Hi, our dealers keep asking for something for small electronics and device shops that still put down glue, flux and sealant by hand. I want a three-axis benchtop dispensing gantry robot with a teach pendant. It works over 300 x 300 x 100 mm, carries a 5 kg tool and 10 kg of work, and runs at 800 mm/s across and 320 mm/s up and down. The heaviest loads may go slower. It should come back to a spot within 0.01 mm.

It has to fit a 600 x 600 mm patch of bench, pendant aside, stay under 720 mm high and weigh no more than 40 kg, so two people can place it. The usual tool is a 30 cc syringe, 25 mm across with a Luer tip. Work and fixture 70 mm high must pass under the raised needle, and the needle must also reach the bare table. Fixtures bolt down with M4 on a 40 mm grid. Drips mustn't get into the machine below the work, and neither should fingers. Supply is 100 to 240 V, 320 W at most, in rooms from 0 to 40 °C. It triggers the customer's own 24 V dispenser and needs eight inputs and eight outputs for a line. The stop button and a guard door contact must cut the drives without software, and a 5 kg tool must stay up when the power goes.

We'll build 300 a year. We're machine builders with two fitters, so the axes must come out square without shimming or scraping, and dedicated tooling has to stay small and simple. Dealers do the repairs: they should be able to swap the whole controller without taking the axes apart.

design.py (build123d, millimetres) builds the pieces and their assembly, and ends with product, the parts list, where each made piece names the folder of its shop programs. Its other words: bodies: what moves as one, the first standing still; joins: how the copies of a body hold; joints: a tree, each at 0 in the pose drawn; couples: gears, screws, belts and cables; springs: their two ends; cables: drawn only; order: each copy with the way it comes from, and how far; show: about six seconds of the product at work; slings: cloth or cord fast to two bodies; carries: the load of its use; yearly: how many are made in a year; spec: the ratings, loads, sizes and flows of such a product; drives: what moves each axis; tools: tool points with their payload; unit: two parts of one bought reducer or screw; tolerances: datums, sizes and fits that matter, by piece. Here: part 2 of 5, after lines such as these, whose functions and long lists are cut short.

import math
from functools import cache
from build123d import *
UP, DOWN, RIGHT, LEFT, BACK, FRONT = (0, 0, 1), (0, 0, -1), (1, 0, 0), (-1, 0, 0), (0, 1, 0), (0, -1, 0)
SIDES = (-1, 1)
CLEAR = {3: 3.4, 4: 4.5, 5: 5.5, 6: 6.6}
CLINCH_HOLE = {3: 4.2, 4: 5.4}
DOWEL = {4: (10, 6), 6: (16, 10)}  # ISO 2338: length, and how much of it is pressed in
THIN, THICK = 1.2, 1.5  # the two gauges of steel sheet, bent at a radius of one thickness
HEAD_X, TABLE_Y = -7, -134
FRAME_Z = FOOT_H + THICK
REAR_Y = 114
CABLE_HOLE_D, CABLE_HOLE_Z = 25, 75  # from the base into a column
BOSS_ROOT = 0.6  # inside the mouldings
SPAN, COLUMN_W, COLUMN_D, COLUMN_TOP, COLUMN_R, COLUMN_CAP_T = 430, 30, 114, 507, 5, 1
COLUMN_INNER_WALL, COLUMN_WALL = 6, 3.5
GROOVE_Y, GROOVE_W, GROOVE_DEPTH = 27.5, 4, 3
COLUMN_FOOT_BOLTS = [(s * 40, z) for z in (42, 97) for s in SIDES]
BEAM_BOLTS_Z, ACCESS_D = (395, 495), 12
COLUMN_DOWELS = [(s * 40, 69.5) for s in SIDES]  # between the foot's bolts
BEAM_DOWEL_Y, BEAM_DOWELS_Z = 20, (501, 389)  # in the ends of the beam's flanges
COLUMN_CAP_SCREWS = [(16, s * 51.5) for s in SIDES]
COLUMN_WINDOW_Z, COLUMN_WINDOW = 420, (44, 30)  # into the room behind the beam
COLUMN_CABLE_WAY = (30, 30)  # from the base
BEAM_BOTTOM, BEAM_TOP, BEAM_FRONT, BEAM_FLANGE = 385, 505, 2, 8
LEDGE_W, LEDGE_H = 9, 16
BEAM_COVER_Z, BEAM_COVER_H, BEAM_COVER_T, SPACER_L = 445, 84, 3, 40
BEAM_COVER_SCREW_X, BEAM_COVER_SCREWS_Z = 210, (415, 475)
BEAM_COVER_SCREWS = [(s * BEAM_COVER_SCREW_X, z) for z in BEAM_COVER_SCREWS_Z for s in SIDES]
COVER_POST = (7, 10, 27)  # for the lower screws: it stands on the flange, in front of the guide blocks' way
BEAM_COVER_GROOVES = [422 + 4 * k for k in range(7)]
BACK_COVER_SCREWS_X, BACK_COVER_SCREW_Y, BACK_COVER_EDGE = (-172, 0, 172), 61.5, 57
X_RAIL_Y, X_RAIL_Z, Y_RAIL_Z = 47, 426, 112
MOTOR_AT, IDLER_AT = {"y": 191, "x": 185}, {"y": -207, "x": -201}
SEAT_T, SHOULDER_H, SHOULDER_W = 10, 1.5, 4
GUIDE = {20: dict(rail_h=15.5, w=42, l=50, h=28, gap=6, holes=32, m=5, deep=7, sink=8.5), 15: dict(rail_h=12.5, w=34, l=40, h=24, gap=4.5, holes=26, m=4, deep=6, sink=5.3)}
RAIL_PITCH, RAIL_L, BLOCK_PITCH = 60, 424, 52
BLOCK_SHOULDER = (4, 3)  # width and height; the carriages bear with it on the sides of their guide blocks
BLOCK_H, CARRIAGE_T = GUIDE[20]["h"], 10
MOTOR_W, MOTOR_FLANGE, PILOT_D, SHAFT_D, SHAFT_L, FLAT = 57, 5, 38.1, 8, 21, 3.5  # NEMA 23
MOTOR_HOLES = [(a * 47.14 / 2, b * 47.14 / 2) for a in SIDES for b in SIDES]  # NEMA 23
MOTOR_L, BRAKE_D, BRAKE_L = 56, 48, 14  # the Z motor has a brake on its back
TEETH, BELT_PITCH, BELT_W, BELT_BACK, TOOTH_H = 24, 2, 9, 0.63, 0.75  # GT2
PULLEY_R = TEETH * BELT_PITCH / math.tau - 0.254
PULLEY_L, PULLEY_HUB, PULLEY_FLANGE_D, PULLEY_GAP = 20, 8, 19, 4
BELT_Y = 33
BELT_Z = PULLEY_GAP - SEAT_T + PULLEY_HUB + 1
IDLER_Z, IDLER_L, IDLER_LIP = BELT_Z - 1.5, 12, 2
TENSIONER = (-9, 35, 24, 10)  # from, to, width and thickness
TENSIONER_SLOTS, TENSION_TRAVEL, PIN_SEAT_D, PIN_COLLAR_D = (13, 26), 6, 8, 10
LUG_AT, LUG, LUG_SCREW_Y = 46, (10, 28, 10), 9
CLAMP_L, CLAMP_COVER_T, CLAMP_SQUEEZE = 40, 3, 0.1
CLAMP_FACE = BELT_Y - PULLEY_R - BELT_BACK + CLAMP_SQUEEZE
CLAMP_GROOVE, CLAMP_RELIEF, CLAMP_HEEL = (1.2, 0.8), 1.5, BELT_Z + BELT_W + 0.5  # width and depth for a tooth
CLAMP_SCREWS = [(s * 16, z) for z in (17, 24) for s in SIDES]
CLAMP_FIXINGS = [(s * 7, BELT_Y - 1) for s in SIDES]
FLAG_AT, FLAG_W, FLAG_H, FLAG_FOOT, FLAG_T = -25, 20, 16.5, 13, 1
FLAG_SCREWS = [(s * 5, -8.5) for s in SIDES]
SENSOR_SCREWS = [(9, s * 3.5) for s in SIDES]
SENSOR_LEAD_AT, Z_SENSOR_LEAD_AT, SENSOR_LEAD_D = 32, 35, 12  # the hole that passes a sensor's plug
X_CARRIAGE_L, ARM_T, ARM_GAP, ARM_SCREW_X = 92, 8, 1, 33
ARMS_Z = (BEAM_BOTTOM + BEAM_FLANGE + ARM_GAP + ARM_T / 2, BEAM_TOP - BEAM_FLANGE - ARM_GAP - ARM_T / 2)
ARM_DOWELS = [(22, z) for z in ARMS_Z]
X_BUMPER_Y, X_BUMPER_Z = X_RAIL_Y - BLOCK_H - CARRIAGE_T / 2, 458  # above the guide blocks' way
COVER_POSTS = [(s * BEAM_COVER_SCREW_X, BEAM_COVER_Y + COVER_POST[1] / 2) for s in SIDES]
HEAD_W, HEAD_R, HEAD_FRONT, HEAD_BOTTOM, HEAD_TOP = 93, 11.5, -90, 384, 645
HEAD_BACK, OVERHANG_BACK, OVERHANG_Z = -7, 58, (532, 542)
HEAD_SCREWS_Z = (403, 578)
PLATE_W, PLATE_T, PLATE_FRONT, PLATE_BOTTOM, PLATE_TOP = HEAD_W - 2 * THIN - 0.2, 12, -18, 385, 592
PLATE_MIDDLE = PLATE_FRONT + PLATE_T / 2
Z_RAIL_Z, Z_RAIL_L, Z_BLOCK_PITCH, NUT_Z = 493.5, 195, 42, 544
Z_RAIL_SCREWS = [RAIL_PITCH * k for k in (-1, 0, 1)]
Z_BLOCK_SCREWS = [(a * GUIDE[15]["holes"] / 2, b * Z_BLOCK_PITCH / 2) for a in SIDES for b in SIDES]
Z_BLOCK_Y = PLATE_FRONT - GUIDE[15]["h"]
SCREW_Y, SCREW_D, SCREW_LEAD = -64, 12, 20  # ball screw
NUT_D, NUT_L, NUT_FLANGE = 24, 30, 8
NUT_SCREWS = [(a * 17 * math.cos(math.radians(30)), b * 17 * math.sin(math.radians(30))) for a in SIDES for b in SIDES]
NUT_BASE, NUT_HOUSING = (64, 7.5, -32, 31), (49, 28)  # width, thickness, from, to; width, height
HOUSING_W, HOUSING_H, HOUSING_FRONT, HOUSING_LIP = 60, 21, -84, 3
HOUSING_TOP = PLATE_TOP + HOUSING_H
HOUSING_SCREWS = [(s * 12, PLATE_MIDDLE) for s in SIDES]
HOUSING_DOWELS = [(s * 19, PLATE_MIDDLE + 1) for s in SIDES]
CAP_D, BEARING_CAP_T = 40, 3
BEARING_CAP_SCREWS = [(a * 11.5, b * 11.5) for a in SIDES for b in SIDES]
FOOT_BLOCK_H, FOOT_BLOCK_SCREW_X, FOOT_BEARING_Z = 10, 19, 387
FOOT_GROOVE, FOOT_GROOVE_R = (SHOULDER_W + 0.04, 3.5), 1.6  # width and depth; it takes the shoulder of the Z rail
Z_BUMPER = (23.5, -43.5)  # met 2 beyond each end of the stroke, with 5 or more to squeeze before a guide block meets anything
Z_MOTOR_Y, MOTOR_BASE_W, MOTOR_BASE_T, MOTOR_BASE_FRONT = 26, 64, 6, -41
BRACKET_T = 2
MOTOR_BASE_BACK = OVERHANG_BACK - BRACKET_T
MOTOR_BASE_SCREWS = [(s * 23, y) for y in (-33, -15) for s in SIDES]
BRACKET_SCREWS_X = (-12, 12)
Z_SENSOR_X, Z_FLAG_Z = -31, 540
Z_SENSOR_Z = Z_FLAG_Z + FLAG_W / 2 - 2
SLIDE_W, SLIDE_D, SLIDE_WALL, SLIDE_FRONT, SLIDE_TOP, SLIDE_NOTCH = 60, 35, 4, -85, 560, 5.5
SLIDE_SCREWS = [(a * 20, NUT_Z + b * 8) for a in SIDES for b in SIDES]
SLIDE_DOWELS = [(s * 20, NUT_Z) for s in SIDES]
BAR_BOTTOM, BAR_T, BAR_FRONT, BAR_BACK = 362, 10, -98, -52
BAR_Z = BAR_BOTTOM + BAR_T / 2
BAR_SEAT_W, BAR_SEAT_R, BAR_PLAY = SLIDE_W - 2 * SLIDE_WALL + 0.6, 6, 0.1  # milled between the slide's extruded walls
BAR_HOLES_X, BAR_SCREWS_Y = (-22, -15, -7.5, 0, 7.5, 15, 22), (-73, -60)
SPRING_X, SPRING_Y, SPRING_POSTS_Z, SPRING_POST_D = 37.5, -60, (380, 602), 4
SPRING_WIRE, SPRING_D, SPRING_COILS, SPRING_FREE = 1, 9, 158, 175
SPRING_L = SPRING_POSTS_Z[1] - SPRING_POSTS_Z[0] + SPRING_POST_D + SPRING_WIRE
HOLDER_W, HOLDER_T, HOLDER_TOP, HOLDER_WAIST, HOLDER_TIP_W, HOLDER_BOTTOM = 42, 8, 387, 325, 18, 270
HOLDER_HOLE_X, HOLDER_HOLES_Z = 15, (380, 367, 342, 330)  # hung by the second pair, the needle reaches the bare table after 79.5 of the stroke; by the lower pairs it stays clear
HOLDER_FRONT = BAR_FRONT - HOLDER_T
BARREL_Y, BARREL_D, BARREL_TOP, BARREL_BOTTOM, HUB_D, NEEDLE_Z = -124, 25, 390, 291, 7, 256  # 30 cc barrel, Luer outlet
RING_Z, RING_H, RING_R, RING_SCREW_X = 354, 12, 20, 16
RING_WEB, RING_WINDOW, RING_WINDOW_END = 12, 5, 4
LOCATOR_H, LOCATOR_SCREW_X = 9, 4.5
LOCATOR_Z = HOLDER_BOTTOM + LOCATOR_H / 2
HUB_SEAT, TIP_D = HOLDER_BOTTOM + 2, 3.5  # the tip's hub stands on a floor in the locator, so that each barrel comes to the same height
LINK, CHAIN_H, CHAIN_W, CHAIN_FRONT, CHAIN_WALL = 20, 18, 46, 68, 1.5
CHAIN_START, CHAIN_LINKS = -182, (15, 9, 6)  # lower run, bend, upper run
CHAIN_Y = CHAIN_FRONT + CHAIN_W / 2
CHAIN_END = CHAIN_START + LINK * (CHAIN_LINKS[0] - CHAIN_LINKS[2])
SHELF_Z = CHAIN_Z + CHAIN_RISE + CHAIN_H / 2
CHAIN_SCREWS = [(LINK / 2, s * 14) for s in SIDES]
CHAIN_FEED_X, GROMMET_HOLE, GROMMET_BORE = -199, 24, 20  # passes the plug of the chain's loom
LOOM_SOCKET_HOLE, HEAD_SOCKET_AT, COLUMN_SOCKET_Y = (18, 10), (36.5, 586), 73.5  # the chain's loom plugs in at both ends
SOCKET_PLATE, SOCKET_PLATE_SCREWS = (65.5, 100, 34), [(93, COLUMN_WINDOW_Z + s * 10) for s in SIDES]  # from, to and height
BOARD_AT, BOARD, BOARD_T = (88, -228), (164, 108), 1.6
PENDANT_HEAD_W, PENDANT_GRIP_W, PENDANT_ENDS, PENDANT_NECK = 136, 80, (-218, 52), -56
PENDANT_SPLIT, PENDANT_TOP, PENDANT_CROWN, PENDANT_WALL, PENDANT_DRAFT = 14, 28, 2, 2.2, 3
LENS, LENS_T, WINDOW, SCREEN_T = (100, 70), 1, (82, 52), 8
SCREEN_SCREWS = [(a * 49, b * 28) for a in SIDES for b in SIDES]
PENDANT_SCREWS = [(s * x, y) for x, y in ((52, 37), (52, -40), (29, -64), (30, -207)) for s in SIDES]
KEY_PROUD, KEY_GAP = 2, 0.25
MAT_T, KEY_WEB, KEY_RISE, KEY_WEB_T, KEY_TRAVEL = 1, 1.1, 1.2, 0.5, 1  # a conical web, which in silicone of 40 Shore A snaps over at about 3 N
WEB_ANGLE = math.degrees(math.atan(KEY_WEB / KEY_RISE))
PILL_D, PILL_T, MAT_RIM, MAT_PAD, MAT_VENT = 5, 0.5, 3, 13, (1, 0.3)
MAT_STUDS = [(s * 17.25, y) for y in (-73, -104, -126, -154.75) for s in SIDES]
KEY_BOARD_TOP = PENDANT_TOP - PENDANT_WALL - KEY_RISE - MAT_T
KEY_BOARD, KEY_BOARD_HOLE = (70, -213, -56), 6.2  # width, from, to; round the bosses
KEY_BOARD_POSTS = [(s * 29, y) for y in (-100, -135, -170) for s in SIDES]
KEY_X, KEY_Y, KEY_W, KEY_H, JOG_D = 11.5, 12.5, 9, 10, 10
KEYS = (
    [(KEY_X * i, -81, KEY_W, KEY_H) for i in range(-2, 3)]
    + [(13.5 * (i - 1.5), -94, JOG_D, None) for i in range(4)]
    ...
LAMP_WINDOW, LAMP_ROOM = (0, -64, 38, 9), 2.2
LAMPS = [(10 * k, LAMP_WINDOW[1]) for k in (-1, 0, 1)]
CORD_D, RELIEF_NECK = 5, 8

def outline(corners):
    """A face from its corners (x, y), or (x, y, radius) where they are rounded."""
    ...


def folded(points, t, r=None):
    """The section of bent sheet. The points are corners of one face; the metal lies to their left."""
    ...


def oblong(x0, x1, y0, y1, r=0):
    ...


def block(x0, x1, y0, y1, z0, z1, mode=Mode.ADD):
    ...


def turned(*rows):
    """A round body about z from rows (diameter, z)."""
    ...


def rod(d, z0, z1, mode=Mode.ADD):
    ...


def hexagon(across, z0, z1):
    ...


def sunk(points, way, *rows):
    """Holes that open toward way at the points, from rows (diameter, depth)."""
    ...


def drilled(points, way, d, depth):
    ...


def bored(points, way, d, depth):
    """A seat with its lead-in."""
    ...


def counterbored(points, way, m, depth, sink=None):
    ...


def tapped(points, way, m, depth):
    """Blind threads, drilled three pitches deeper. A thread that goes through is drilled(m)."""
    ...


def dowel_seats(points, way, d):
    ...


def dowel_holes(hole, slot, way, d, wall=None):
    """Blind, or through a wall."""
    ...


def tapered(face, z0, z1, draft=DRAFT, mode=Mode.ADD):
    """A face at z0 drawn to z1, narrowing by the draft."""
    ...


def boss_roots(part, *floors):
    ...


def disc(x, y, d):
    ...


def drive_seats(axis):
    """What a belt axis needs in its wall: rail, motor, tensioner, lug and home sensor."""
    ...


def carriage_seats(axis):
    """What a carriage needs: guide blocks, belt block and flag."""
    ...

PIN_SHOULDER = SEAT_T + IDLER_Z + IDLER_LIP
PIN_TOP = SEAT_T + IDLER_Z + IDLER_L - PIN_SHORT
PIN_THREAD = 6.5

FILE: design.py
PIN_FOOT = [(PIN_SEAT_D - 0.8, -9), (PIN_SEAT_D + 0.03, -8.4), (PIN_SEAT_D + 0.03, 0)]
PIN_STEM = [(PIN_COLLAR_D, 0), (PIN_COLLAR_D, PIN_SHOULDER - 3), (6.8, PIN_SHOULDER - 3), (6.8, PIN_SHOULDER), (4.99, PIN_SHOULDER), (4.99, PIN_TOP - 0.3), (4.4, PIN_TOP)]


def make_idler_pin():
    """Pressed into the tensioner; its shoulder bears on the inner rings only"""
    with BuildPart() as pin:
        with BuildSketch(Plane.XZ):
            add(outline([(0, PIN_FOOT[0][1]), *[(d / 2, z) for d, z in PIN_FOOT + PIN_STEM], (0, PIN_TOP)]))
        revolve(axis=Axis.Z)
        tapped([(0, 0, PIN_TOP)], UP, 3, PIN_THREAD)
    return pin.part


def make_tensioner():
    """Slides on its slots behind the wall"""
    start, end, width, t = TENSIONER
    with BuildPart() as tensioner:
        with BuildSketch():
            add(oblong(start, end, -width / 2, width / 2, 2))
            with Locations(*[(x, 0) for x in TENSIONER_SLOTS]):
                SlotCenterToCenter(TENSION_TRAVEL, CLEAR[4], mode=Mode.SUBTRACT)
        extrude(amount=-t)
        bored([(0, 0, 0)], UP, PIN_SEAT_D, t)
    return tensioner.part


def make_tension_lug():
    """Carries the bolt that pushes the tensioner"""
    length, width, t = LUG
    with BuildPart() as lug:
        block(-length / 2, length / 2, -width / 2, width / 2, -t, 0)
        drilled([(0, s * LUG_SCREW_Y, 0) for s in SIDES], UP, CLEAR[4], t)
        drilled([(length / 2, 0, -t / 2)], RIGHT, 4, length)
    return lug.part


def make_belt_block():
    """Hangs under the carriage between the runs; its teeth take the belt"""
    land, heel = BELT_Y - PULLEY_R, CLAMP_HEEL
    with BuildPart() as clamp:
        block(-CLAMP_L / 2, CLAMP_L / 2, CLAMP_FACE, BELT_Y + 5.5, BELT_Z - 1, BLOCK_H)
        block(-CLAMP_L, CLAMP_L, 0, land, 0, heel, Mode.SUBTRACT)
        block(-CLAMP_L, CLAMP_L, 0, land + CLAMP_GROOVE[1], heel, heel + CLAMP_RELIEF, Mode.SUBTRACT)
        with GridLocations(BELT_PITCH, 0, CLAMP_L // BELT_PITCH + 1, 1):
            block(-CLAMP_GROOVE[0] / 2, CLAMP_GROOVE[0] / 2, 0, land + CLAMP_GROOVE[1], 0, heel, Mode.SUBTRACT)
        tapped([(x, CLAMP_FACE, z) for x, z in CLAMP_SCREWS], FRONT, 3, 6.5)
        tapped([(*p, BLOCK_H) for p in CLAMP_FIXINGS], UP, 4, 8)
    return clamp.part


def make_belt_cover():
    """Presses the belt into the block's teeth"""
    with BuildPart() as cover:
        block(-CLAMP_L / 2 - 1, CLAMP_L / 2 + 1, CLAMP_FACE - CLAMP_COVER_T, CLAMP_FACE, BELT_Z - 1, BLOCK_H - 0.1)
        sunk([(x, CLAMP_FACE - CLAMP_COVER_T, z) for x, z in CLAMP_SCREWS], FRONT, (6.72, 0), (CLEAR[3], 1.66), (CLEAR[3], CLAMP_COVER_T))
    return cover.part


def make_flag():
    """Breaks the light of a home sensor"""
    with BuildPart() as flag:
        with BuildSketch(Plane.YZ):
            add(folded([(FLAG_T / 2, -FLAG_H), (FLAG_T / 2, 0), (-FLAG_FOOT, 0)], FLAG_T))
        extrude(amount=FLAG_W / 2, both=True)
        drilled([(*p, 0) for p in FLAG_SCREWS], UP, CLEAR[3], FLAG_T)
    return flag.part


# ---------------------------------------------------------------- gantry


def column_plan():
    return outline([(0, -COLUMN_D / 2, 1), (COLUMN_W, -COLUMN_D / 2, COLUMN_R), (COLUMN_W, COLUMN_D / 2, COLUMN_R), (0, COLUMN_D / 2, 1)])


# The dowels of the foot, and those of the beam for either side that a column may stand on
COLUMN_PAIRS = [(*[(0, *p) for p in COLUMN_DOWELS], LEFT, 6)] + [(*[(0, s * (COLUMN_D / 2 - BEAM_DOWEL_Y), z) for z in BEAM_DOWELS_Z], LEFT, 4) for s in SIDES]


def make_column():
    """Three-chamber extrusion, the same on both sides. Its inner face is x = 0; cables climb the middle chamber."""
    inner, outer, web = COLUMN_INNER_WALL, COLUMN_W - COLUMN_WALL, COLUMN_WALL / 2
    with BuildPart() as column:
        with BuildSketch(Plane.XY.offset(FRAME_Z)):
            add(column_plan())
            add(oblong(inner, outer, web - GROOVE_Y, GROOVE_Y - web, 2), mode=Mode.SUBTRACT)
            for s in SIDES:
                add(oblong(inner, outer, s * (GROOVE_Y + web), s * (COLUMN_D / 2 - COLUMN_WALL), 2), mode=Mode.SUBTRACT)
                add(oblong(-2, GROOVE_DEPTH, s * GROOVE_Y - GROOVE_W / 2, s * GROOVE_Y + GROOVE_W / 2, 1), mode=Mode.SUBTRACT)
            with Locations(*COLUMN_CAP_SCREWS):
                Circle(4)
        extrude(amount=COLUMN_TOP - FRAME_Z)
        bolts = COLUMN_FOOT_BOLTS + [(0, z) for z in BEAM_BOLTS_Z]
        drilled([(0, y, z) for y, z in bolts], LEFT, CLEAR[6], inner)
        drilled([(COLUMN_W, y, z) for y, z in bolts], RIGHT, ACCESS_D, COLUMN_WALL)
        drilled([(0, s * (COLUMN_D / 2 - X_BUMPER_Y), X_BUMPER_Z) for s in SIDES], LEFT, 4, inner)
        drilled([(0, COLUMN_D / 2 - y, z) for y, z in SOCKET_PLATE_SCREWS], LEFT, 3, inner)
        for pair in COLUMN_PAIRS:
            dowel_holes(*pair, inner)
        with BuildSketch(Plane.YZ):
            with Locations((0, COLUMN_WINDOW_Z)):
                RectangleRounded(*COLUMN_WINDOW, 6)
            with Locations((0, CABLE_HOLE_Z)):
                RectangleRounded(*COLUMN_CABLE_WAY, 6)
        extrude(amount=inner, mode=Mode.SUBTRACT)
        tapped([(*p, COLUMN_TOP) for p in COLUMN_CAP_SCREWS], UP, 3, 7)
    return column.part


def make_column_cap():
    with BuildPart() as cap:
        with BuildSketch():
            add(column_plan())
            with Locations(*COLUMN_CAP_SCREWS):
                Circle(CLEAR[3] / 2, mode=Mode.SUBTRACT)
        extrude(amount=COLUMN_CAP_T)
    return cap.part


def make_socket_plate():
    """Holds the socket for the chain's loom in the left column's window. It lies in the y and z of the robot"""
    start, end, high = SOCKET_PLATE
    with BuildPart() as plate:
        with BuildSketch():
            add(oblong(start, end, COLUMN_WINDOW_Z - high / 2, COLUMN_WINDOW_Z + high / 2, 3))
            with Locations((COLUMN_SOCKET_Y, COLUMN_WINDOW_Z)):
                Rectangle(*LOOM_SOCKET_HOLE, rotation=90, mode=Mode.SUBTRACT)
            with Locations(*SOCKET_PLATE_SCREWS):
                Circle(3.6 / 2, mode=Mode.SUBTRACT)
        extrude(amount=BRACKET_T)
    return plate.part


def make_beam():
    """Channel that opens to the front, with ledges behind for the bolts. It lies in the X axis' frame."""
    low, high, front, ledge = BEAM_BOTTOM - X_RAIL_Z, BEAM_TOP - X_RAIL_Z, X_RAIL_Y - BEAM_FRONT, -SEAT_T - LEDGE_W
    with BuildPart() as beam:
        with BuildSketch(Plane.YZ):
            inside = [(high - BEAM_FLANGE, front, 1), (high - BEAM_FLANGE, 0, 3), (low + BEAM_FLANGE, 0, 3), (low + BEAM_FLANGE, front, 1)]
            behind = [(low, ledge, 1), (low + LEDGE_H, ledge, 1), (low + LEDGE_H, -SEAT_T, 1), (high - LEDGE_H, -SEAT_T, 1), (high - LEDGE_H, ledge, 1), (high, ledge, 1)]
            add(outline([(high, front, 1), *inside, (low, front, 1), *behind]))
        extrude(amount=SPAN / 2, both=True)
        block(-RAIL_L / 2, RAIL_L / 2, -10 - SHOULDER_W, -10, 0, SHOULDER_H)
        drive_seats("x")
        drilled([(x, z - X_RAIL_Z, 0) for x, z in BEAM_COVER_SCREWS[2:]], UP, 3, SEAT_T)
        drilled([(x, low, X_RAIL_Y - y) for x, y in COVER_POSTS], FRONT, CLEAR[3], BEAM_FLANGE)
        for s, y in zip(SIDES, (low, high)):
            tapped([(s * SPAN / 2, z - X_RAIL_Z, X_RAIL_Y - COLUMN_D / 2) for z in BEAM_BOLTS_Z], (s, 0, 0), 6, 16)
            dowel_seats([(s * SPAN / 2, z - X_RAIL_Z, X_RAIL_Y - BEAM_DOWEL_Y) for z in BEAM_DOWELS_Z], (s, 0, 0), 4)
            tapped([(x, y, X_RAIL_Y - BACK_COVER_SCREW_Y) for x in BACK_COVER_SCREWS_X], (0, s, 0), 3, 7)
    return beam.part


def make_cover_post():
    width, depth, high = COVER_POST
    with BuildPart() as post:
        block(-width / 2, width / 2, -depth / 2, depth / 2, 0, high)
        drilled([(0, -depth / 2, BEAM_COVER_SCREWS_Z[0] - BEAM_BOTTOM - BEAM_FLANGE)], FRONT, 3, depth)
        tapped([(0, 0, 0)], DOWN, 3, 9)
    return post.part


def make_beam_front_cover():
    with BuildPart() as cover:
        with BuildSketch(Plane.YZ):
            add(oblong(-BEAM_COVER_T, 0, -BEAM_COVER_H / 2, BEAM_COVER_H / 2, 1))
            with Locations(*[(-BEAM_COVER_T, z - BEAM_COVER_Z) for z in BEAM_COVER_GROOVES]):
                Circle(0.7, mode=Mode.SUBTRACT)
        extrude(amount=SPAN / 2 - 0.5, both=True)
        drilled([(x, 0, z - BEAM_COVER_Z) for x, z in BEAM_COVER_SCREWS], BACK, CLEAR[3], BEAM_COVER_T)
    return cover.part


def make_beam_rear_cover():
    """Shuts in the X motor and carries the drag chain."""
    top, bottom = BEAM_TOP + THIN, BEAM_BOTTOM - THIN
    with BuildPart() as cover:
        with BuildSketch(Plane.YZ):
            add(folded([(BACK_COVER_EDGE, bottom), (REAR_Y + THIN, bottom), (REAR_Y + THIN, top), (BACK_COVER_EDGE, top)], THIN))
        extrude(amount=SPAN / 2 - 0.5, both=True)
        for z, way in ((top, UP), (bottom, DOWN)):
            drilled([(x, BACK_COVER_SCREW_Y, z) for x in BACK_COVER_SCREWS_X], way, 3.8, THIN)
        drilled([(CHAIN_START + x, CHAIN_Y + y, top) for x, y in CHAIN_SCREWS], UP, CLINCH_HOLE[3], THIN)
        drilled([(CHAIN_FEED_X, CHAIN_Y, top)], UP, GROMMET_HOLE, THIN)
        with BuildSketch(Plane.XZ.offset(-REAR_Y)):  # vents beside the motor
            with Locations((MOTOR_AT["x"] - 50, BEAM_COVER_Z)), GridLocations(10, 0, 7, 1):
                SlotOverall(60, 4, rotation=90)
        extrude(amount=-THIN, mode=Mode.SUBTRACT)
    return cover.part


def make_x_carriage():
    """Its arms reach through the gaps above and below the front cover. It lies in the X axis' frame"""
    half, tip = X_CARRIAGE_L / 2, X_RAIL_Y - PLATE_FRONT - PLATE_T
    arms = [z - X_RAIL_Z for z in ARMS_Z]
    with BuildPart() as carriage:
        block(-half, half, arms[0] - ARM_T / 2, arms[1] + ARM_T / 2, BLOCK_H, tip)
        block(-half, half, arms[0] + ARM_T / 2, arms[1] - ARM_T / 2, BLOCK_H + CARRIAGE_T, tip, Mode.SUBTRACT)
        carriage_seats("x")
        tapped([(s * ARM_SCREW_X, y, tip) for y in arms for s in SIDES], UP, 4, 10)
        dowel_seats([(x, z - X_RAIL_Z, tip) for x, z in ARM_DOWELS], UP, 4)
    return carriage.part


# ---------------------------------------------------------------- head; its pieces lie about the head's middle, x = 0


Z_SENSOR = Location(Plane((Z_SENSOR_X, PLATE_FRONT, Z_SENSOR_Z), x_dir=UP, z_dir=FRONT))
Z_FLAG = Location(Plane((Z_SENSOR_X, Z_BLOCK_Y, Z_FLAG_Z), x_dir=UP, z_dir=FRONT))
FOOT_BLOCK_Z = PLATE_BOTTOM + FOOT_BLOCK_H / 2
Z_SHOULDER_X = 15 / 2 + SHOULDER_W / 2
PLATE_PAIR = (*[(x, PLATE_FRONT + PLATE_T, z) for x, z in ARM_DOWELS], BACK, 4)
HOUSING_PAIR = (*[(*p, PLATE_TOP) for p in HOUSING_DOWELS], DOWN, 4)
SLIDE_PAIR = (*[(x, SLIDE_FRONT, z) for x, z in SLIDE_DOWELS], FRONT, 4)


def make_z_plate():
    """Back plate of the head. Its rib lines up the rail and the foot block"""
    back = PLATE_FRONT + PLATE_T
    with BuildPart() as plate:
        block(-PLATE_W / 2, PLATE_W / 2, PLATE_FRONT, back, PLATE_BOTTOM, PLATE_TOP)
        block(Z_SHOULDER_X - SHOULDER_W / 2, Z_SHOULDER_X + SHOULDER_W / 2, PLATE_FRONT - SHOULDER_H, PLATE_FRONT, PLATE_BOTTOM, PLATE_TOP)
        dowel_holes(*PLATE_PAIR)
        dowel_seats([(*p, PLATE_TOP) for p in HOUSING_DOWELS], UP, 4)
        drilled([(0, PLATE_FRONT, Z_RAIL_Z + z) for z in Z_RAIL_SCREWS], FRONT, 4, PLATE_T)
        counterbored([(s * ARM_SCREW_X, PLATE_FRONT, z) for z in ARMS_Z for s in SIDES], FRONT, 4, PLATE_T)
        counterbored([(s * FOOT_BLOCK_SCREW_X, back, FOOT_BLOCK_Z) for s in SIDES], BACK, 4, PLATE_T)
        drilled([(Z_SENSOR * Pos(*p)).position for p in SENSOR_SCREWS], FRONT, 3, PLATE_T)
        drilled([(Z_SENSOR * Pos(Z_SENSOR_LEAD_AT, 0)).position], FRONT, SENSOR_LEAD_D, PLATE_T)
        tapped([(*p, PLATE_TOP) for p in HOUSING_SCREWS], UP, 5, 12)
        for s in SIDES:
            tapped([(s * PLATE_W / 2, PLATE_MIDDLE, z) for z in HEAD_SCREWS_Z], (s, 0, 0), 3, 6)
    return plate.part


def make_bearing_housing():
    """Holds the screw's two 7000 bearings, the motor base and the springs"""
    with BuildPart() as housing:
        with BuildSketch(Plane.XY.offset(PLATE_TOP)):
            add(oblong(-HOUSING_W / 2, HOUSING_W / 2, HOUSING_FRONT, PLATE_FRONT + PLATE_T, 3))
        extrude(amount=HOUSING_H)
        bored([(0, SCREW_Y, HOUSING_TOP)], UP, 26, HOUSING_H - HOUSING_LIP)
        drilled([(0, SCREW_Y, HOUSING_TOP)], UP, 22, HOUSING_H)
        counterbored([(*p, HOUSING_TOP) for p in HOUSING_SCREWS], UP, 5, HOUSING_H)
        tapped([(x, SCREW_Y + y, HOUSING_TOP) for x, y in BEARING_CAP_SCREWS], UP, 3, 7)
        tapped([(*p, HOUSING_TOP) for p in MOTOR_BASE_SCREWS], UP, 4, 11)
        tapped([(*Z_BUMPER, PLATE_TOP)], DOWN, 4, 8)
        dowel_holes(*HOUSING_PAIR)
        for s in SIDES:
            tapped([(s * HOUSING_W / 2, SPRING_Y, SPRING_POSTS_Z[1])], (s, 0, 0), 4, 7)
    return housing.part


CAP_SPIGOT = HOUSING_H - HOUSING_LIP - 16
BEARING_CAP_GAP = 0.5  # under the flange, so that the spigot clamps the outer rings even if they are 0.25 narrow
CAP_BORE, CAP_OUTSIDE = 22, [(25.3, -CAP_SPIGOT), (25.9, 0.3 - CAP_SPIGOT), (25.9, BEARING_CAP_GAP), (CAP_D, BEARING_CAP_GAP), (CAP_D, BEARING_CAP_T)]


def make_bearing_cap():
    with BuildPart() as cap:
        with BuildSketch(Plane.XZ):
            rows = [(CAP_BORE, -CAP_SPIGOT), *CAP_OUTSIDE, (CAP_BORE, BEARING_CAP_T)]
            add(outline([(d / 2, z) for d, z in rows]))
        revolve(axis=Axis.Z)
        drilled([(*p, BEARING_CAP_T) for p in BEARING_CAP_SCREWS], UP, CLEAR[3], BEARING_CAP_T)
    return cap.part


def foot_groove():
    width, depth = FOOT_GROOVE
    return oblong(Z_SHOULDER_X - width / 2, Z_SHOULDER_X + width / 2, PLATE_FRONT - depth, PLATE_FRONT + depth, FOOT_GROOVE_R)


def make_foot_block():
    """Holds the screw's floating 608 bearing and the lower bumper"""
    top, wing = PLATE_BOTTOM + FOOT_BLOCK_H, SLIDE_FRONT + SLIDE_D + 1
    right = [(17, SCREW_Y - 15, 8), (17, wing, 5.5), (28, wing, 2), (28, PLATE_FRONT, 0)]
    with BuildPart() as foot:
        with BuildSketch(Plane.XY.offset(PLATE_BOTTOM)):
            add(outline(right + [(-x, y, r) for x, y, r in right[::-1]]))
            add(foot_groove(), mode=Mode.SUBTRACT)
        extrude(amount=FOOT_BLOCK_H)
        bored([(0, SCREW_Y, top)], UP, 22, top - FOOT_BEARING_Z + 0.5)
        drilled([(0, SCREW_Y, top)], UP, 18, FOOT_BLOCK_H)
        drilled([(*Z_BUMPER, top)], UP, 4, FOOT_BLOCK_H)
        tapped([(s * FOOT_BLOCK_SCREW_X, PLATE_FRONT, FOOT_BLOCK_Z) for s in SIDES], BACK, 4, 10)
    return foot.part


NUT_SEAT = NUT_Z + NUT_HOUSING[1] / 2


def make_nut_block():
    """Joins the guide blocks, the ball nut and the slide"""
    width, t, low, high = NUT_BASE
    front, side = SLIDE_FRONT + SLIDE_WALL, GUIDE[15]["w"] / 2
    with BuildPart() as carrier:
        block(-width / 2, width / 2, Z_BLOCK_Y - t, Z_BLOCK_Y, NUT_Z + low, NUT_Z + high)
        block(side, width / 2, Z_BLOCK_Y, Z_BLOCK_Y + BLOCK_SHOULDER[1], NUT_Z + low, NUT_Z + high)
        block(-NUT_HOUSING[0] / 2, NUT_HOUSING[0] / 2, front, Z_BLOCK_Y, NUT_SEAT - NUT_HOUSING[1], NUT_SEAT)
        bored([(0, SCREW_Y, NUT_SEAT)], UP, NUT_D + 0.1, NUT_HOUSING[1])
        tapped([(x, SCREW_Y + y, NUT_SEAT) for x, y in NUT_SCREWS], UP, 4, 10)
        counterbored([(x, Z_BLOCK_Y - t, NUT_Z + z) for x, z in Z_BLOCK_SCREWS], FRONT, 4, t)
        tapped([(x, front, z) for x, z in SLIDE_SCREWS], FRONT, 4, 7.5)
        dowel_seats([(x, front, z) for x, z in SLIDE_DOWELS], FRONT, 4)
        tapped([(Z_FLAG * Pos(*p)).position for p in FLAG_SCREWS], BACK, 3, 6)
    return carrier.part


def make_motor_base():
    """Slides on its slots to tension the Z belt"""
    with BuildPart() as base:
        with BuildSketch():
            add(oblong(-MOTOR_BASE_W / 2, MOTOR_BASE_W / 2, MOTOR_BASE_FRONT, MOTOR_BASE_BACK, 3))
            with Locations(*MOTOR_BASE_SCREWS):
                SlotCenterToCenter(4, CLEAR[4], rotation=90, mode=Mode.SUBTRACT)
        extrude(amount=MOTOR_BASE_T)
        bored([(0, Z_MOTOR_Y, 0)], DOWN, PILOT_D + 0.05, MOTOR_BASE_T)
        drilled([(x, Z_MOTOR_Y + y, 0) for x, y in MOTOR_HOLES], DOWN, 4, MOTOR_BASE_T)
        tapped([(x, MOTOR_BASE_BACK, MOTOR_BASE_T / 2) for x in BRACKET_SCREWS_X], BACK, 3, 6)
    return base.part


def bar_seat():
    """Seen from the front; it runs out above the bar."""
    return oblong(-BAR_SEAT_W / 2, BAR_SEAT_W / 2, BAR_BOTTOM - 3 * BAR_SEAT_R, BAR_BOTTOM + BAR_T + BAR_SEAT_R, BAR_SEAT_R)


def make_z_slide():
    """Black channel that shuts in the screw; the tool bar comes out under its front."""
    half, back, wall = SLIDE_W / 2, SLIDE_FRONT + SLIDE_D, SLIDE_WALL
    right = [(half, SLIDE_FRONT, 3), (half, back, 0.5), (half - wall, back, 0.5), (half - wall, SLIDE_FRONT + wall, 1)]
    with BuildPart() as slide:
        with BuildSketch(Plane.XY.offset(BAR_BOTTOM)):
            add(outline(right + [(-x, y, r) for x, y, r in right[::-1]]))
        extrude(amount=SLIDE_TOP - BAR_BOTTOM)
        block(-half, half, SLIDE_FRONT, SLIDE_FRONT + SLIDE_NOTCH, BAR_BOTTOM, BAR_BOTTOM + BAR_T, Mode.SUBTRACT)
        extrude(Plane.XZ.offset(-back) * bar_seat(), SLIDE_D - SLIDE_NOTCH, dir=FRONT, mode=Mode.SUBTRACT)
        drilled([(x, SLIDE_FRONT, z) for x, z in SLIDE_SCREWS], FRONT, CLEAR[4], wall)
        dowel_holes(*SLIDE_PAIR, wall)
        for s in SIDES:
            drilled([(s * half, y, BAR_Z) for y in BAR_SCREWS_Y], (s, 0, 0), CLEAR[4], wall)
            drilled([(s * half, SPRING_Y, SPRING_POSTS_Z[0])], (s, 0, 0), 4, wall)
    return slide.part


def make_tool_bar():
    half = (BAR_SEAT_W - BAR_PLAY) / 2
    with BuildPart() as bar:
        with BuildSketch():
            add(oblong(-half, half, BAR_FRONT, BAR_BACK, 1))
        extrude(amount=BAR_T / 2, both=True)
        tapped([(x, BAR_FRONT, 0) for x in BAR_HOLES_X], FRONT, 4, 10)
        for s in SIDES:
            tapped([(s * half, y, 0) for y in BAR_SCREWS_Y], (s, 0, 0), 4, 8)
    return bar.part


def make_z_spring():
    with BuildPart() as spring:
        rod(SPRING_D, 0, SPRING_L)
        rod(SPRING_D - 2 * SPRING_WIRE, 0, SPRING_L, Mode.SUBTRACT)
        eye = (SPRING_D - SPRING_WIRE) / 2
        drilled([(0, SPRING_D, z) for z in (eye, SPRING_L - eye)], BACK, SPRING_D - 2 * SPRING_WIRE - 0.01, 2 * SPRING_D)  # the hooks' eyes
    return spring.part


def make_head_cover():
    half = HEAD_W / 2
    with BuildPart() as cover:
        with BuildSketch(Plane.XY.offset(HEAD_BOTTOM)):
            add(folded([(-half, OVERHANG_BACK), (-half, HEAD_FRONT), (half, HEAD_FRONT), (half, OVERHANG_BACK)], THIN, HEAD_R - THIN))
        extrude(amount=HEAD_TOP - HEAD_BOTTOM)
        with BuildSketch(Plane.YZ):
            add(outline([(HEAD_BACK, HEAD_BOTTOM), (OVERHANG_BACK, HEAD_BOTTOM), (OVERHANG_BACK, OVERHANG_Z[1]), (HEAD_BACK, OVERHANG_Z[0], 1)]))
        extrude(amount=HEAD_W, both=True, mode=Mode.SUBTRACT)
        for s in SIDES:
            drilled([(s * half, PLATE_MIDDLE, z) for z in HEAD_SCREWS_Z], (s, 0, 0), 3.8, THIN)
    return cover.part


def make_head_lid():
    """Welded into the top of the cover and ground flush."""
    half, front, r = HEAD_W / 2 - THIN, HEAD_FRONT + THIN, HEAD_R - THIN
    with BuildPart() as lid:
        with BuildSketch():
            add(outline([(-half, OVERHANG_BACK), (-half, front, r), (half, front, r), (half, OVERHANG_BACK)]))
        extrude(amount=-THIN)
    return lid.part

def make_chain_bracket():
    """Shuts the back of the head; the drag chain hangs under its shelf"""
    half, shelf = PLATE_W / 2 - 0.5, CHAIN_END - HEAD_X - 4
    with BuildPart() as bracket:
        with BuildSketch(Plane.XZ.offset(-OVERHANG_BACK)):
            low, high, root = OVERHANG_Z[1], HEAD_TOP - THIN - 0.5, SHELF_Z - 6
            add(outline([(-half, low, 2), (half, low, 2), (half, root), (shelf - 3, root, 1), (shelf - 3, high, 1), (-half, high, 2)]))
        extrude(amount=BRACKET_T)
        with BuildSketch(Plane.YZ.offset(shelf)):
            add(folded([(REAR_Y, SHELF_Z + BRACKET_T), (MOTOR_BASE_BACK, SHELF_Z + BRACKET_T), (MOTOR_BASE_BACK, root - 2)], BRACKET_T))
        extrude(amount=half - shelf)
        drilled([(x, OVERHANG_BACK, HOUSING_TOP + MOTOR_BASE_T / 2) for x in BRACKET_SCREWS_X], BACK, CLEAR[3], BRACKET_T)
        with BuildSketch(Plane.XZ.offset(-OVERHANG_BACK)):
            with Locations(HEAD_SOCKET_AT):
                Rectangle(*LOOM_SOCKET_HOLE, rotation=90)
        extrude(amount=BRACKET_T, mode=Mode.SUBTRACT)
        drilled([(CHAIN_END - HEAD_X + x, CHAIN_Y + y, SHELF_Z) for x, y in CHAIN_SCREWS], DOWN, CLINCH_HOLE[3], BRACKET_T)
    return bracket.part


def make_holder_plate():
    right = [(HOLDER_TIP_W / 2, HOLDER_BOTTOM, 1), (HOLDER_TIP_W / 2, HOLDER_BOTTOM + LOCATOR_H + 2, 10), (HOLDER_W / 2, HOLDER_WAIST, 10), (HOLDER_W / 2, HOLDER_TOP, 4)]
    with BuildPart() as plate:
        with BuildSketch(Plane.XZ.offset(-BAR_FRONT)):
            add(outline(right + [(-x, z, r) for x, z, r in right[::-1]]))
        extrude(amount=HOLDER_T)
        counterbored([(s * HOLDER_HOLE_X, HOLDER_FRONT, z) for z in HOLDER_HOLES_Z for s in SIDES], FRONT, 4, HOLDER_T)
        counterbored([(s * x, BAR_FRONT, z) for x, z in ((RING_SCREW_X, RING_Z), (LOCATOR_SCREW_X, LOCATOR_Z)) for s in SIDES], BACK, 3, HOLDER_T)
    return plate.part


def make_barrel_ring():
    """Round the barrel's axis, with a window on each side of the thumbscrew."""
    back = HOLDER_FRONT - BARREL_Y
    with BuildPart() as ring:
        with BuildSketch():
            add(outline([(-RING_R, back), (-RING_R, -RING_R, RING_R - 4), (RING_R, -RING_R, RING_R - 4), (RING_R, back)]))
        extrude(amount=RING_H / 2, both=True)
        bored([(0, 0, RING_H / 2)], UP, BARREL_D + 0.4, RING_H)
        with BuildSketch(Plane.YZ.offset(RING_WEB / 2), Plane.YZ.offset(-RING_WEB / 2 - RING_R)):
            add(oblong(-2 * RING_R, RING_WINDOW_END, -RING_WINDOW / 2, RING_WINDOW / 2, RING_WINDOW / 2))
        extrude(amount=RING_R, mode=Mode.SUBTRACT)
        drilled([(0, -RING_R, 0)], FRONT, 4, RING_R - BARREL_D / 2 + 1)
        tapped([(s * RING_SCREW_X, back, 0) for s in SIDES], BACK, 3, 7)
    return ring.part


def make_tip_locator():
    half, back = HOLDER_TIP_W / 2, HOLDER_FRONT - BARREL_Y
    with BuildPart() as locator:
        with BuildSketch():
            add(outline([(-half, back), (-half, -half, 6), (half, -half, 6), (half, back)]))
        extrude(amount=LOCATOR_H / 2, both=True)
        bored([(0, 0, LOCATOR_H / 2)], UP, HUB_D + 0.2, HOLDER_BOTTOM + LOCATOR_H - HUB_SEAT)
        drilled([(0, 0, LOCATOR_H / 2)], UP, TIP_D + 0.7, LOCATOR_H)
        drilled([(0, -half, 0)], FRONT, 3, half - HUB_D / 2 + 1)
        tapped([(s * LOCATOR_SCREW_X, back, 0) for s in SIDES], BACK, 3, 7)
    return locator.part


# ---------------------------------------------------------------- teach pendant


def pendant_plan(inset, head_only=False):
    """The outline at the split, drawn in by inset."""
    head, grip, (foot, top) = PENDANT_HEAD_W / 2, PENDANT_GRIP_W / 2, PENDANT_ENDS
    crown = [(head - 4, PENDANT_NECK + 2, 12), (head + 1, -3, 300), (head - 4, top - 5, 12)]
    right = crown if head_only else [(grip, foot, 10), (grip, PENDANT_NECK - 4, 10), *crown]
    face = outline(right + [(0, top + 1, 400)] + [(-x, y, r) for x, y, r in right[::-1]])
    return Face(face.outer_wire().offset_2d(-inset)) if inset else face


@cache
def pendant_body(side, wall):
    """The outside of the upper (1) or lower (-1) shell, or the room within a wall."""
    face = PENDANT_TOP - wall if side > 0 else wall
    with BuildPart() as body:
        tapered(pendant_plan(wall), PENDANT_SPLIT, face, PENDANT_DRAFT)
        fillet(body.edges().group_by(Axis.Z)[-(side > 0)], 4 - wall)
        if side > 0:
            tapered(pendant_plan(5.5 + wall / 2, True), face, face + PENDANT_CROWN, 45)
    return body.part


def key_shape(key, grow=0):
    x, y, w, h = key
    return oblong(x - w / 2 - grow, x + w / 2 + grow, y - h / 2 - grow, y + h / 2 + grow, 2 + grow) if h else disc(x, y, w + 2 * grow)


def lamp_shape(grow=0):
    x, y, w, h = LAMP_WINDOW
    return oblong(x - w / 2 - grow, x + w / 2 + grow, y - h / 2 - grow, y + h / 2 + grow, h / 2 + grow)


def cord_notch():
    return Solid.make_cylinder(RELIEF_NECK / 2, PENDANT_WALL + 3, Plane((0, PENDANT_ENDS[0] - 1, PENDANT_SPLIT), z_dir=BACK))


SCREEN_TOP = PENDANT_TOP + PENDANT_CROWN - PENDANT_WALL
LENS_Z = PENDANT_TOP + PENDANT_CROWN - LENS_T


def make_pendant_top():
    under = PENDANT_TOP - PENDANT_WALL
    with BuildPart() as shell:
        add(pendant_body(1, 0))
        add(pendant_body(1, PENDANT_WALL), mode=Mode.SUBTRACT)
        with Locations(*PENDANT_SCREWS):
            add(turned((0, PENDANT_SPLIT), (5.4, PENDANT_SPLIT), (5.9, PENDANT_TOP - 0.1), (0, PENDANT_TOP - 0.1)))
        with Locations(*SCREEN_SCREWS):
            add(turned((0, SCREEN_TOP - SCREEN_T), (5.4, SCREEN_TOP - SCREEN_T), (5.7, SCREEN_TOP + 0.5), (0, SCREEN_TOP + 0.5)))
        fillet(boss_roots(shell.part, under, SCREEN_TOP), BOSS_ROOT)
        for spots, roof in ((PENDANT_SCREWS[:4], SCREEN_TOP), (PENDANT_SCREWS[4:], under)):
            sunk([(*p, PENDANT_SPLIT) for p in spots], DOWN, (3, 0), (2.35, 0.6), (2.15, roof - PENDANT_SPLIT))
        sunk([(*p, SCREEN_TOP - SCREEN_T) for p in SCREEN_SCREWS], DOWN, (3, 0), (2.35, 0.6), (2.2, SCREEN_T))
        with BuildSketch(Plane.XY.offset(LENS_Z)):
            RectangleRounded(LENS[0] + 0.4, LENS[1] + 0.4, 2.2)
        extrude(amount=LENS_T, mode=Mode.SUBTRACT)
        with BuildSketch(Plane.XY.offset(under)):
            RectangleRounded(*WINDOW, 1)
            add([key_shape(key, KEY_GAP) for key in KEYS])
            add(lamp_shape(KEY_GAP))
        extrude(amount=PENDANT_WALL + PENDANT_CROWN, mode=Mode.SUBTRACT)
        add(cord_notch(), mode=Mode.SUBTRACT)
    return shell.part


def make_pendant_bottom():
    with BuildPart() as shell:
        add(pendant_body(-1, 0))
        add(pendant_body(-1, PENDANT_WALL), mode=Mode.SUBTRACT)
        with Locations(*PENDANT_SCREWS):  # sunk bosses
            add(turned((0, 1.5), (9.8, 1.5), (9.3, PENDANT_SPLIT), (0, PENDANT_SPLIT)))
        with Locations(*KEY_BOARD_POSTS):  # posts under the key board
            add(turned((0, 1), (3, 1), (2.4, KEY_BOARD_TOP - BOARD_T), (0, KEY_BOARD_TOP - BOARD_T)))
        fillet(boss_roots(shell.part, PENDANT_WALL), BOSS_ROOT)
        seat = PENDANT_SPLIT - 2
        sunk([(*p, 0) for p in PENDANT_SCREWS], DOWN, (6.6, 0), (6.1, seat), (3.3, seat), (3.2, PENDANT_SPLIT))
        add(cord_notch(), mode=Mode.SUBTRACT)
    return shell.part


def key_board_plan():
    """The key board and the mat: the top shell's bosses locate both."""
    width, foot, neck = KEY_BOARD
    with BuildSketch() as plan:
        add(oblong(-width / 2, width / 2, foot, neck))
        with Locations(*PENDANT_SCREWS[4:]):
            Circle(KEY_BOARD_HOLE / 2, mode=Mode.SUBTRACT)
    return plan.sketch


def mat_vents():
    """A groove under each row of keys lets their air out."""
    half = KEY_BOARD[0] / 2 + 1
    return [oblong(-half, half, y - MAT_VENT[0] / 2, y + MAT_VENT[0] / 2) for y in sorted({y for _, y, _, h in KEYS if (h or 0) <= KEY_H})]


@cache
def key_top(w, h):
    """A key on the cone of its web."""
    with BuildPart(mode=Mode.PRIVATE) as key:
        tapered(key_shape((0, 0, w, h), KEY_WEB), MAT_T, MAT_T + KEY_RISE, WEB_ANGLE)
        tapered(key_shape((0, 0, w, h)), MAT_T + KEY_RISE, PENDANT_TOP + KEY_PROUD - KEY_BOARD_TOP)
    return key.part


@cache
def key_hollow(w, h):
    """The room under a key, round the stem of its pill."""
    plan = key_shape((0, 0, w, h), KEY_WEB - KEY_WEB_T / math.cos(math.radians(WEB_ANGLE)))
    with BuildPart(mode=Mode.PRIVATE) as hollow:
        extrude(plan, MAT_T, dir=UP)
        tapered(plan, MAT_T, MAT_T + KEY_RISE, WEB_ANGLE)
        rod(PILL_D, KEY_TRAVEL + PILL_T, MAT_T + KEY_RISE, Mode.SUBTRACT)
    return hollow.part


def make_keypad():
    """Each key stands on a conical web over its contact, and has a carbon pill moulded in. A rim and studs bear on the shell."""
    top, (width, foot, neck) = PENDANT_TOP - KEY_BOARD_TOP, KEY_BOARD
    with BuildPart() as mat:
        extrude(key_board_plan(), MAT_T + KEY_RISE)
        with BuildSketch(Plane.XY.offset(MAT_T)):
            add(oblong(MAT_RIM - width / 2, width / 2 - MAT_RIM, foot + MAT_RIM, neck - MAT_RIM))
            with Locations(*PENDANT_SCREWS[4:]):
                Rectangle(MAT_PAD, MAT_PAD)
            with Locations(*MAT_STUDS):
                Circle(2.4 / 2, mode=Mode.SUBTRACT)
        extrude(amount=KEY_RISE, mode=Mode.SUBTRACT)
        add([Pos(x, y) * key_top(w, h) for x, y, w, h in KEYS])
        add([Pos(x, y) * key_hollow(w, h) for x, y, w, h in KEYS], mode=Mode.SUBTRACT)
        extrude(mat_vents(), MAT_VENT[1], dir=UP, mode=Mode.SUBTRACT)
        tapered(lamp_shape(), MAT_T, top)
        tapered(lamp_shape(-1.5), 0, LAMP_ROOM, mode=Mode.SUBTRACT)  # over the three lamps
        sunk([(*p, top) for p in LAMPS], UP, (4.5, 0), (4.2, top - LAMP_ROOM))
    return mat.part


def make_pill():
    return make_round((0, KEY_TRAVEL), (PILL_D, KEY_TRAVEL), (PILL_D, KEY_TRAVEL + PILL_T), (0, KEY_TRAVEL + PILL_T))


def make_pendant_board():
    """Key contacts above; processor and line driver below"""
    with BuildPart() as board:
        extrude(key_board_plan(), BOARD_T)
    return board.part


def make_lens():
    with BuildPart() as lens:
        with BuildSketch():
            RectangleRounded(*LENS, 2)
        extrude(amount=LENS_T)
    return lens.part


# ---------------------------------------------------------------- bought parts

# Screws: head diameter and height, socket across flats
HEADS = {
    "ISO4762": {3: (5.5, 3, 2.5), 4: (7, 4, 3), 5: (8.5, 5, 4), 6: (10, 6, 5)},
    "ISO7380": {3: (5.7, 1.65, 2), 4: (7.6, 2.2, 2.5)},
    "ISO10642": {3: (6.72, 0, 2)},
    "ISO4017": {4: (7, 2.8, 0)},
    "ISO4026": {3: (3, 0, 1.5), 4: (4, 0, 2)},
    "TAPPING": {2.9: (5.5, 2.4, 0)},
}


@cache
def make_screw(name):
    standard, size = name.split()
    d, length = map(float, size.lstrip("M").split("x"))
    head, high, socket = HEADS[standard][d]
    tip = [(0, -length), (0.2 * d, -length), (d, 0.8 * d - length)] if standard == "TAPPING" else [(0, -length), (0.76 * d, -length), (d, 0.12 * d - length)]
    rows = {
        "ISO4762": [(d, 0), (head, 0), (head, 0.9 * high), (0.9 * head, high)],
        "ISO7380": [(d, 0), (head, 0), (head, 0.15 * high), (0.9 * head, 0.4 * high), (0.7 * head, 0.75 * high), (0.45 * head, high)],
        "ISO10642": [(d, (d - head) / 2), (head, 0)],
        "TAPPING": [(d, 0), (head, 0), (head, 0.55 * high), (0.65 * head, high)],
    }.get(standard, [(d, 0)])
    with BuildPart() as screw:
        add(turned(*tip, *rows, (0, rows[-1][1])))
        if standard == "ISO4017":
            hexagon(head, 0, high)
        if socket:
            with BuildSketch(Plane.XY.offset(high)):
                RegularPolygon(socket / 2, 6, major_radius=False)
            extrude(amount=-0.55 * high or -0.4 * d, mode=Mode.SUBTRACT)
    return screw.part


@cache
def make_nut(d, across, high):
    with BuildPart() as nut:
        hexagon(across, 0, high)
        add(turned((0, 0), (across, 0), (across + 4 * high / 3, high / 2), (across, high), (0, high)), mode=Mode.INTERSECT)
        rod(d, 0, high, Mode.SUBTRACT)
    return nut.part


@cache
def make_ring(bore, outside, high):
    """A washer, a standoff or one ring of a bearing."""
    with BuildPart() as ring:
        add(turned((bore, 0), (outside, 0), (outside, high), (bore, high)))
    return ring.part


@cache
def make_round(*rows):
    """Any other round part, from rows (diameter, z)."""
    with BuildPart() as part:
        add(turned(*rows))
    return part.part


def make_dowel(d):
    """From the floor of its seat."""
    length = DOWEL[d][0]
    return make_round((0, 0), (0.8 * d, 0), (d, 0.1 * d), (d, length - 0.1 * d), (0.8 * d, length), (0, length))


def make_clinch_nut(m):
    body, high = {3: (6.3, 1.5), 4: (7.9, 2)}[m]
    return make_round((m, -0.9), (CLINCH_HOLE[m], -0.9), (CLINCH_HOLE[m], 0), (body, 0), (body, high), (m, high))


def make_hex_post(across, high, stud):
    """A spacer or jack screw: M3 stud below, M3 thread above."""
    with BuildPart() as post:
        hexagon(across, 0, high)
        rod(3, -stud, 0)
        drilled([(0, 0, high)], UP, 3, min(8, high - 1))
    return post.part


def make_spring_post():
    reach = SPRING_X - SLIDE_W / 2 + SPRING_D / 2
    with BuildPart() as post:
        add(turned((0, -5), (4, -5), (SPRING_POST_D, reach), (6.5, reach), (6.5, reach + 1.5), (0, reach + 1.5)))
        hexagon(7, 0, 3)
    return post.part


def make_rail(size, length, screws):
    guide = GUIDE[size]
    half, high, m = size / 2, guide["rail_h"], guide["m"]
    right = [(half, 0), (half, high - 8), (half - 2, high - 6), (half - 2, high - 4.5), (half, high - 2.5), (half, high - 1), (half - 1, high)]
    with BuildPart() as rail:
        with BuildSketch(Plane.YZ):
            add(outline(right + [(-y, z) for y, z in right[::-1]]))
        extrude(amount=length / 2, both=True)
        head = HEADS["ISO4762"][m][0] + 1
        sunk([(x, 0, high) for x in screws], UP, (head, 0), (head, guide["sink"]), (CLEAR[m], guide["sink"]), (CLEAR[m], high))
    return rail.part


def make_guide_block(size):
    guide, play = GUIDE[size], 0.04
    half, high = size / 2 + play, guide["rail_h"]
    right = [(half, 0), (half, high - 8), (half - 2, high - 6), (half - 2, high - 4.5), (half, high - 2.5), (half, high + play)]
    with BuildPart() as carriage:
        block(-guide["l"] / 2 + 8, guide["l"] / 2 - 8, -guide["w"] / 2, guide["w"] / 2, guide["gap"], guide["h"])
        block(-guide["l"] / 2, guide["l"] / 2, 0.5 - guide["w"] / 2, guide["w"] / 2 - 0.5, guide["gap"], guide["h"] - 1)  # end caps with wipers
        with BuildSketch(Plane.YZ):
            add(outline(right + [(-y, z) for y, z in right[::-1]]))
        extrude(amount=guide["l"], both=True, mode=Mode.SUBTRACT)
        drilled([(0, s * guide["holes"] / 2, guide["h"]) for s in SIDES], UP, guide["m"], guide["deep"])
    return carriage.part


def make_stator(length, brake=False):
    """NEMA 23 case: flange face at z = 0, its socket on the -x side."""
    half = MOTOR_W / 2
    with BuildPart() as case:
        with BuildSketch():
            RectangleRounded(MOTOR_W, MOTOR_W, 4)
        extrude(amount=-length)
        with BuildSketch(Plane.XY.offset(-MOTOR_FLANGE)):
            with GridLocations(MOTOR_W, MOTOR_W, 2, 2):
                RectangleRounded(20, 20, 5)
        extrude(amount=-length, mode=Mode.SUBTRACT)
        rod(PILOT_D, 0, 1.6)
        if brake:
            rod(BRAKE_D, -length - BRAKE_L, -length)
        block(-half - 7, -half, -8, 8, 1 - length, 11 - length)
        drilled([(*p, 0) for p in MOTOR_HOLES], UP, 5, MOTOR_FLANGE)
        rod(35.4, 9 - length, -9, Mode.SUBTRACT)
        rod(SHAFT_D + 0.06, 2 - length, 2, Mode.SUBTRACT)
    return case.part


def two_flats(z0, z1):
    block(FLAT, SHAFT_D, -SHAFT_D, SHAFT_D, z0, z1, Mode.SUBTRACT)
    block(-SHAFT_D, SHAFT_D, FLAT, SHAFT_D, z0, z1, Mode.SUBTRACT)


def make_rotor(length):
    with BuildPart() as rotor:
        rod(SHAFT_D, 2.2 - length, SHAFT_L)
        rod(35, 9.2 - length, -9.2)
        two_flats(PULLEY_GAP + 1, SHAFT_L)
    return rotor.part


def toothed_wheel(hub, length):
    with BuildPart(mode=Mode.PRIVATE) as wheel:
        rod(PULLEY_FLANGE_D, 0, hub)
        with BuildSketch(Plane.XY.offset(hub)):
            Circle(PULLEY_R)
            with PolarLocations(PULLEY_R - 0.2, TEETH):
                Circle(0.65, mode=Mode.SUBTRACT)
        extrude(amount=length - hub - 1)
        rod(PULLEY_FLANGE_D, length - 1, length)
    return wheel.part


def make_idler():
    """With the outer rings of its two bearings."""
    with BuildPart() as idler:
        add(toothed_wheel(1, IDLER_L))
        sunk([(0, 0, 0)], DOWN, (9.6, 0), (9.6, IDLER_LIP), (7.3, IDLER_LIP), (7.3, IDLER_L))
    return idler.part


def make_pulley():
    with BuildPart() as pulley:
        add(toothed_wheel(PULLEY_HUB, PULLEY_L))
        bored([(0, 0, 0)], DOWN, SHAFT_D + 0.02, PULLEY_L)
        for x, y, _ in (RIGHT, BACK):
            drilled([(x * 10, y * 10, PULLEY_HUB / 2)], (x, y, 0), 4, 7)
    return pulley.part


def make_belt(span):
    """GT2 belt from a pulley at the origin to one at x = -span."""
    quarter, root, tip = TEETH // 4, PULLEY_R + 0.02, PULLEY_R - TOOTH_H
    teeth = [(0, 360 / TEETH * k) for k in range(-quarter, quarter)] + [(-x, 90) for x in range(0, span, BELT_PITCH)]
    teeth += [(-span - x, angle + 180) for x, angle in teeth]
    inside = [Vector(x, 0) + Vector(r, along).rotate(Axis.Z, angle) for x, angle in teeth for r, along in ((root, -0.55), (tip, -0.28), (tip, 0.28), (root, 0.55))]
    with BuildPart() as belt:
        extrude(Face(oblong(-span - PULLEY_R - BELT_BACK, PULLEY_R + BELT_BACK, -PULLEY_R - BELT_BACK, PULLEY_R + BELT_BACK, PULLEY_R + BELT_BACK).outer_wire(), [Wire.make_polygon(inside)]), BELT_W, dir=UP, clean=False)
    return belt.part


def make_home_sensor():
    """Slotted light barrier; the flag passes along x."""
    with BuildPart() as sensor:
        block(-3.5, 3.5, -6.8, 6.8, 0, 15.5)
        block(-4, 4, -2.5, 2.5, 6, 16, Mode.SUBTRACT)
        block(3.5, 14, -6.8, 6.8, 0, 3)
        block(14, 19, -5, 5, 0, 5.5)
        drilled([(*p, 3) for p in SENSOR_SCREWS], UP, 3.2, 3)
    return sensor.part


BEARINGS_Z = PLATE_TOP + HOUSING_LIP
Z_PULLEY_Z = HOUSING_TOP + PULLEY_GAP


def make_ball_screw():
    """With the usual ends for a 12 screw: 8 k5 below; 10, M10x1 and 8 above."""
    low, top = FOOT_BEARING_Z + 7, Z_PULLEY_Z + PULLEY_L - 1
    with BuildPart() as screw:
        add(turned((0, FOOT_BEARING_Z), (7.4, FOOT_BEARING_Z), (8.005, FOOT_BEARING_Z + 0.3), (8.005, low), (SCREW_D, low), (SCREW_D, BEARINGS_Z), (10, BEARINGS_Z), (10, Z_PULLEY_Z), (SHAFT_D, Z_PULLEY_Z), (SHAFT_D, top), (0, top)))
        two_flats(Z_PULLEY_Z + 1, top)
    return screw.part


def make_ball_nut():
    with BuildPart() as nut:
        rod(44, 0, NUT_FLANGE)
        block(-22, 22, -14, 14, 0, NUT_FLANGE, Mode.INTERSECT)
        rod(NUT_D, -NUT_L, 0)
        rod(SCREW_D + 0.1, -NUT_L, NUT_FLANGE, Mode.SUBTRACT)
        drilled([(*p, NUT_FLANGE) for p in NUT_SCREWS], UP, CLEAR[4], NUT_FLANGE)
    return nut.part


def chain_link(end):
    """One link from its pin at the origin; z = -CHAIN_H / 2 is the outside of the loop. An end link has a floor for two screws."""
    r, half, leaf = CHAIN_H / 2, CHAIN_W / 2, CHAIN_WALL / 2
    with BuildPart() as link:
        with BuildSketch(Plane.XZ.offset(half - leaf), Plane.XZ.offset(-half)):
            add(outline([(-r + 0.2, 0.2 - r, r - 0.2), (LINK, 0.2 - r), (LINK, r - 0.2), (-r + 0.2, r - 0.2, r - 0.2)]))
            with Locations((LINK, 0)):
                Circle(r + 0.6, mode=Mode.SUBTRACT)
        extrude(amount=leaf)
        with BuildSketch(Plane.XZ.offset(half - 2 * leaf), Plane.XZ.offset(leaf - half)):
            add(oblong(-2, LINK + 2, 0.3 - r, r - 0.3, 1))
        extrude(amount=leaf)
        block(3, LINK - 3, leaf - half, half - leaf, -r, CHAIN_WALL - r)
        if end:
            drilled([(*p, -r) for p in CHAIN_SCREWS], DOWN, 3.2, CHAIN_WALL)
        else:
            block(4, LINK - 4, leaf - half, half - leaf, r - CHAIN_WALL, r)
    return link.part


def make_drag_chain():
    lower, bend, upper = CHAIN_LINKS
    angles = [0] * lower + [180 / bend * (k + 0.5) for k in range(bend)] + [180] * upper
    pins = [Vector()]
    for angle in angles:
        pins.append(pins[-1] + Vector(LINK, 0, 0).rotate(Axis.Y, -angle))
    places = [Pos(pin) * Rot(0, -angle, 0) for pin, angle in zip(pins, angles)]
    with BuildPart() as chain:
        with Locations(*places[1:-1]):
            add(chain_link(False))
        with Locations(places[0], places[-1]):
            add(chain_link(True))
    return chain.part


def make_barrel():
    """Without the air adapter and hose of the dispenser, which is a unit of its own"""
    with BuildPart() as barrel:
        outside = [(4, BARREL_BOTTOM - 14), (4, BARREL_BOTTOM - 6), (11, BARREL_BOTTOM - 6), (11, BARREL_BOTTOM - 4), (BARREL_D, BARREL_BOTTOM), (BARREL_D, BARREL_TOP)]
        with BuildSketch(Plane.XY.offset(BARREL_TOP)):
            RectangleRounded(44, 28, 10)
        extrude(amount=-2)
        add(turned((0, outside[0][1]), *outside, (0, BARREL_TOP)))
        sunk([(0, 0, BARREL_TOP)], UP, (22.6, 0), (22.6, BARREL_TOP - BARREL_BOTTOM - 1), (2, BARREL_TOP - BARREL_BOTTOM + 4), (2, BARREL_TOP - outside[0][1]))
    return barrel.part


def make_needle():
    hub = BARREL_BOTTOM - 6
    return make_round((0.6, NEEDLE_Z), (1.2, NEEDLE_Z), (TIP_D, HUB_SEAT), (HUB_D, HUB_SEAT), (HUB_D, hub), (4, hub), (4, hub - 9), (2, hub - 15))


def make_thumbscrew():
    with BuildPart() as screw:
        with BuildSketch():
            Circle(5.5)
            with PolarLocations(5.6, 16):
                Circle(0.5, mode=Mode.SUBTRACT)
        extrude(amount=6)
        rod(4, -10, 0)
    return screw.part
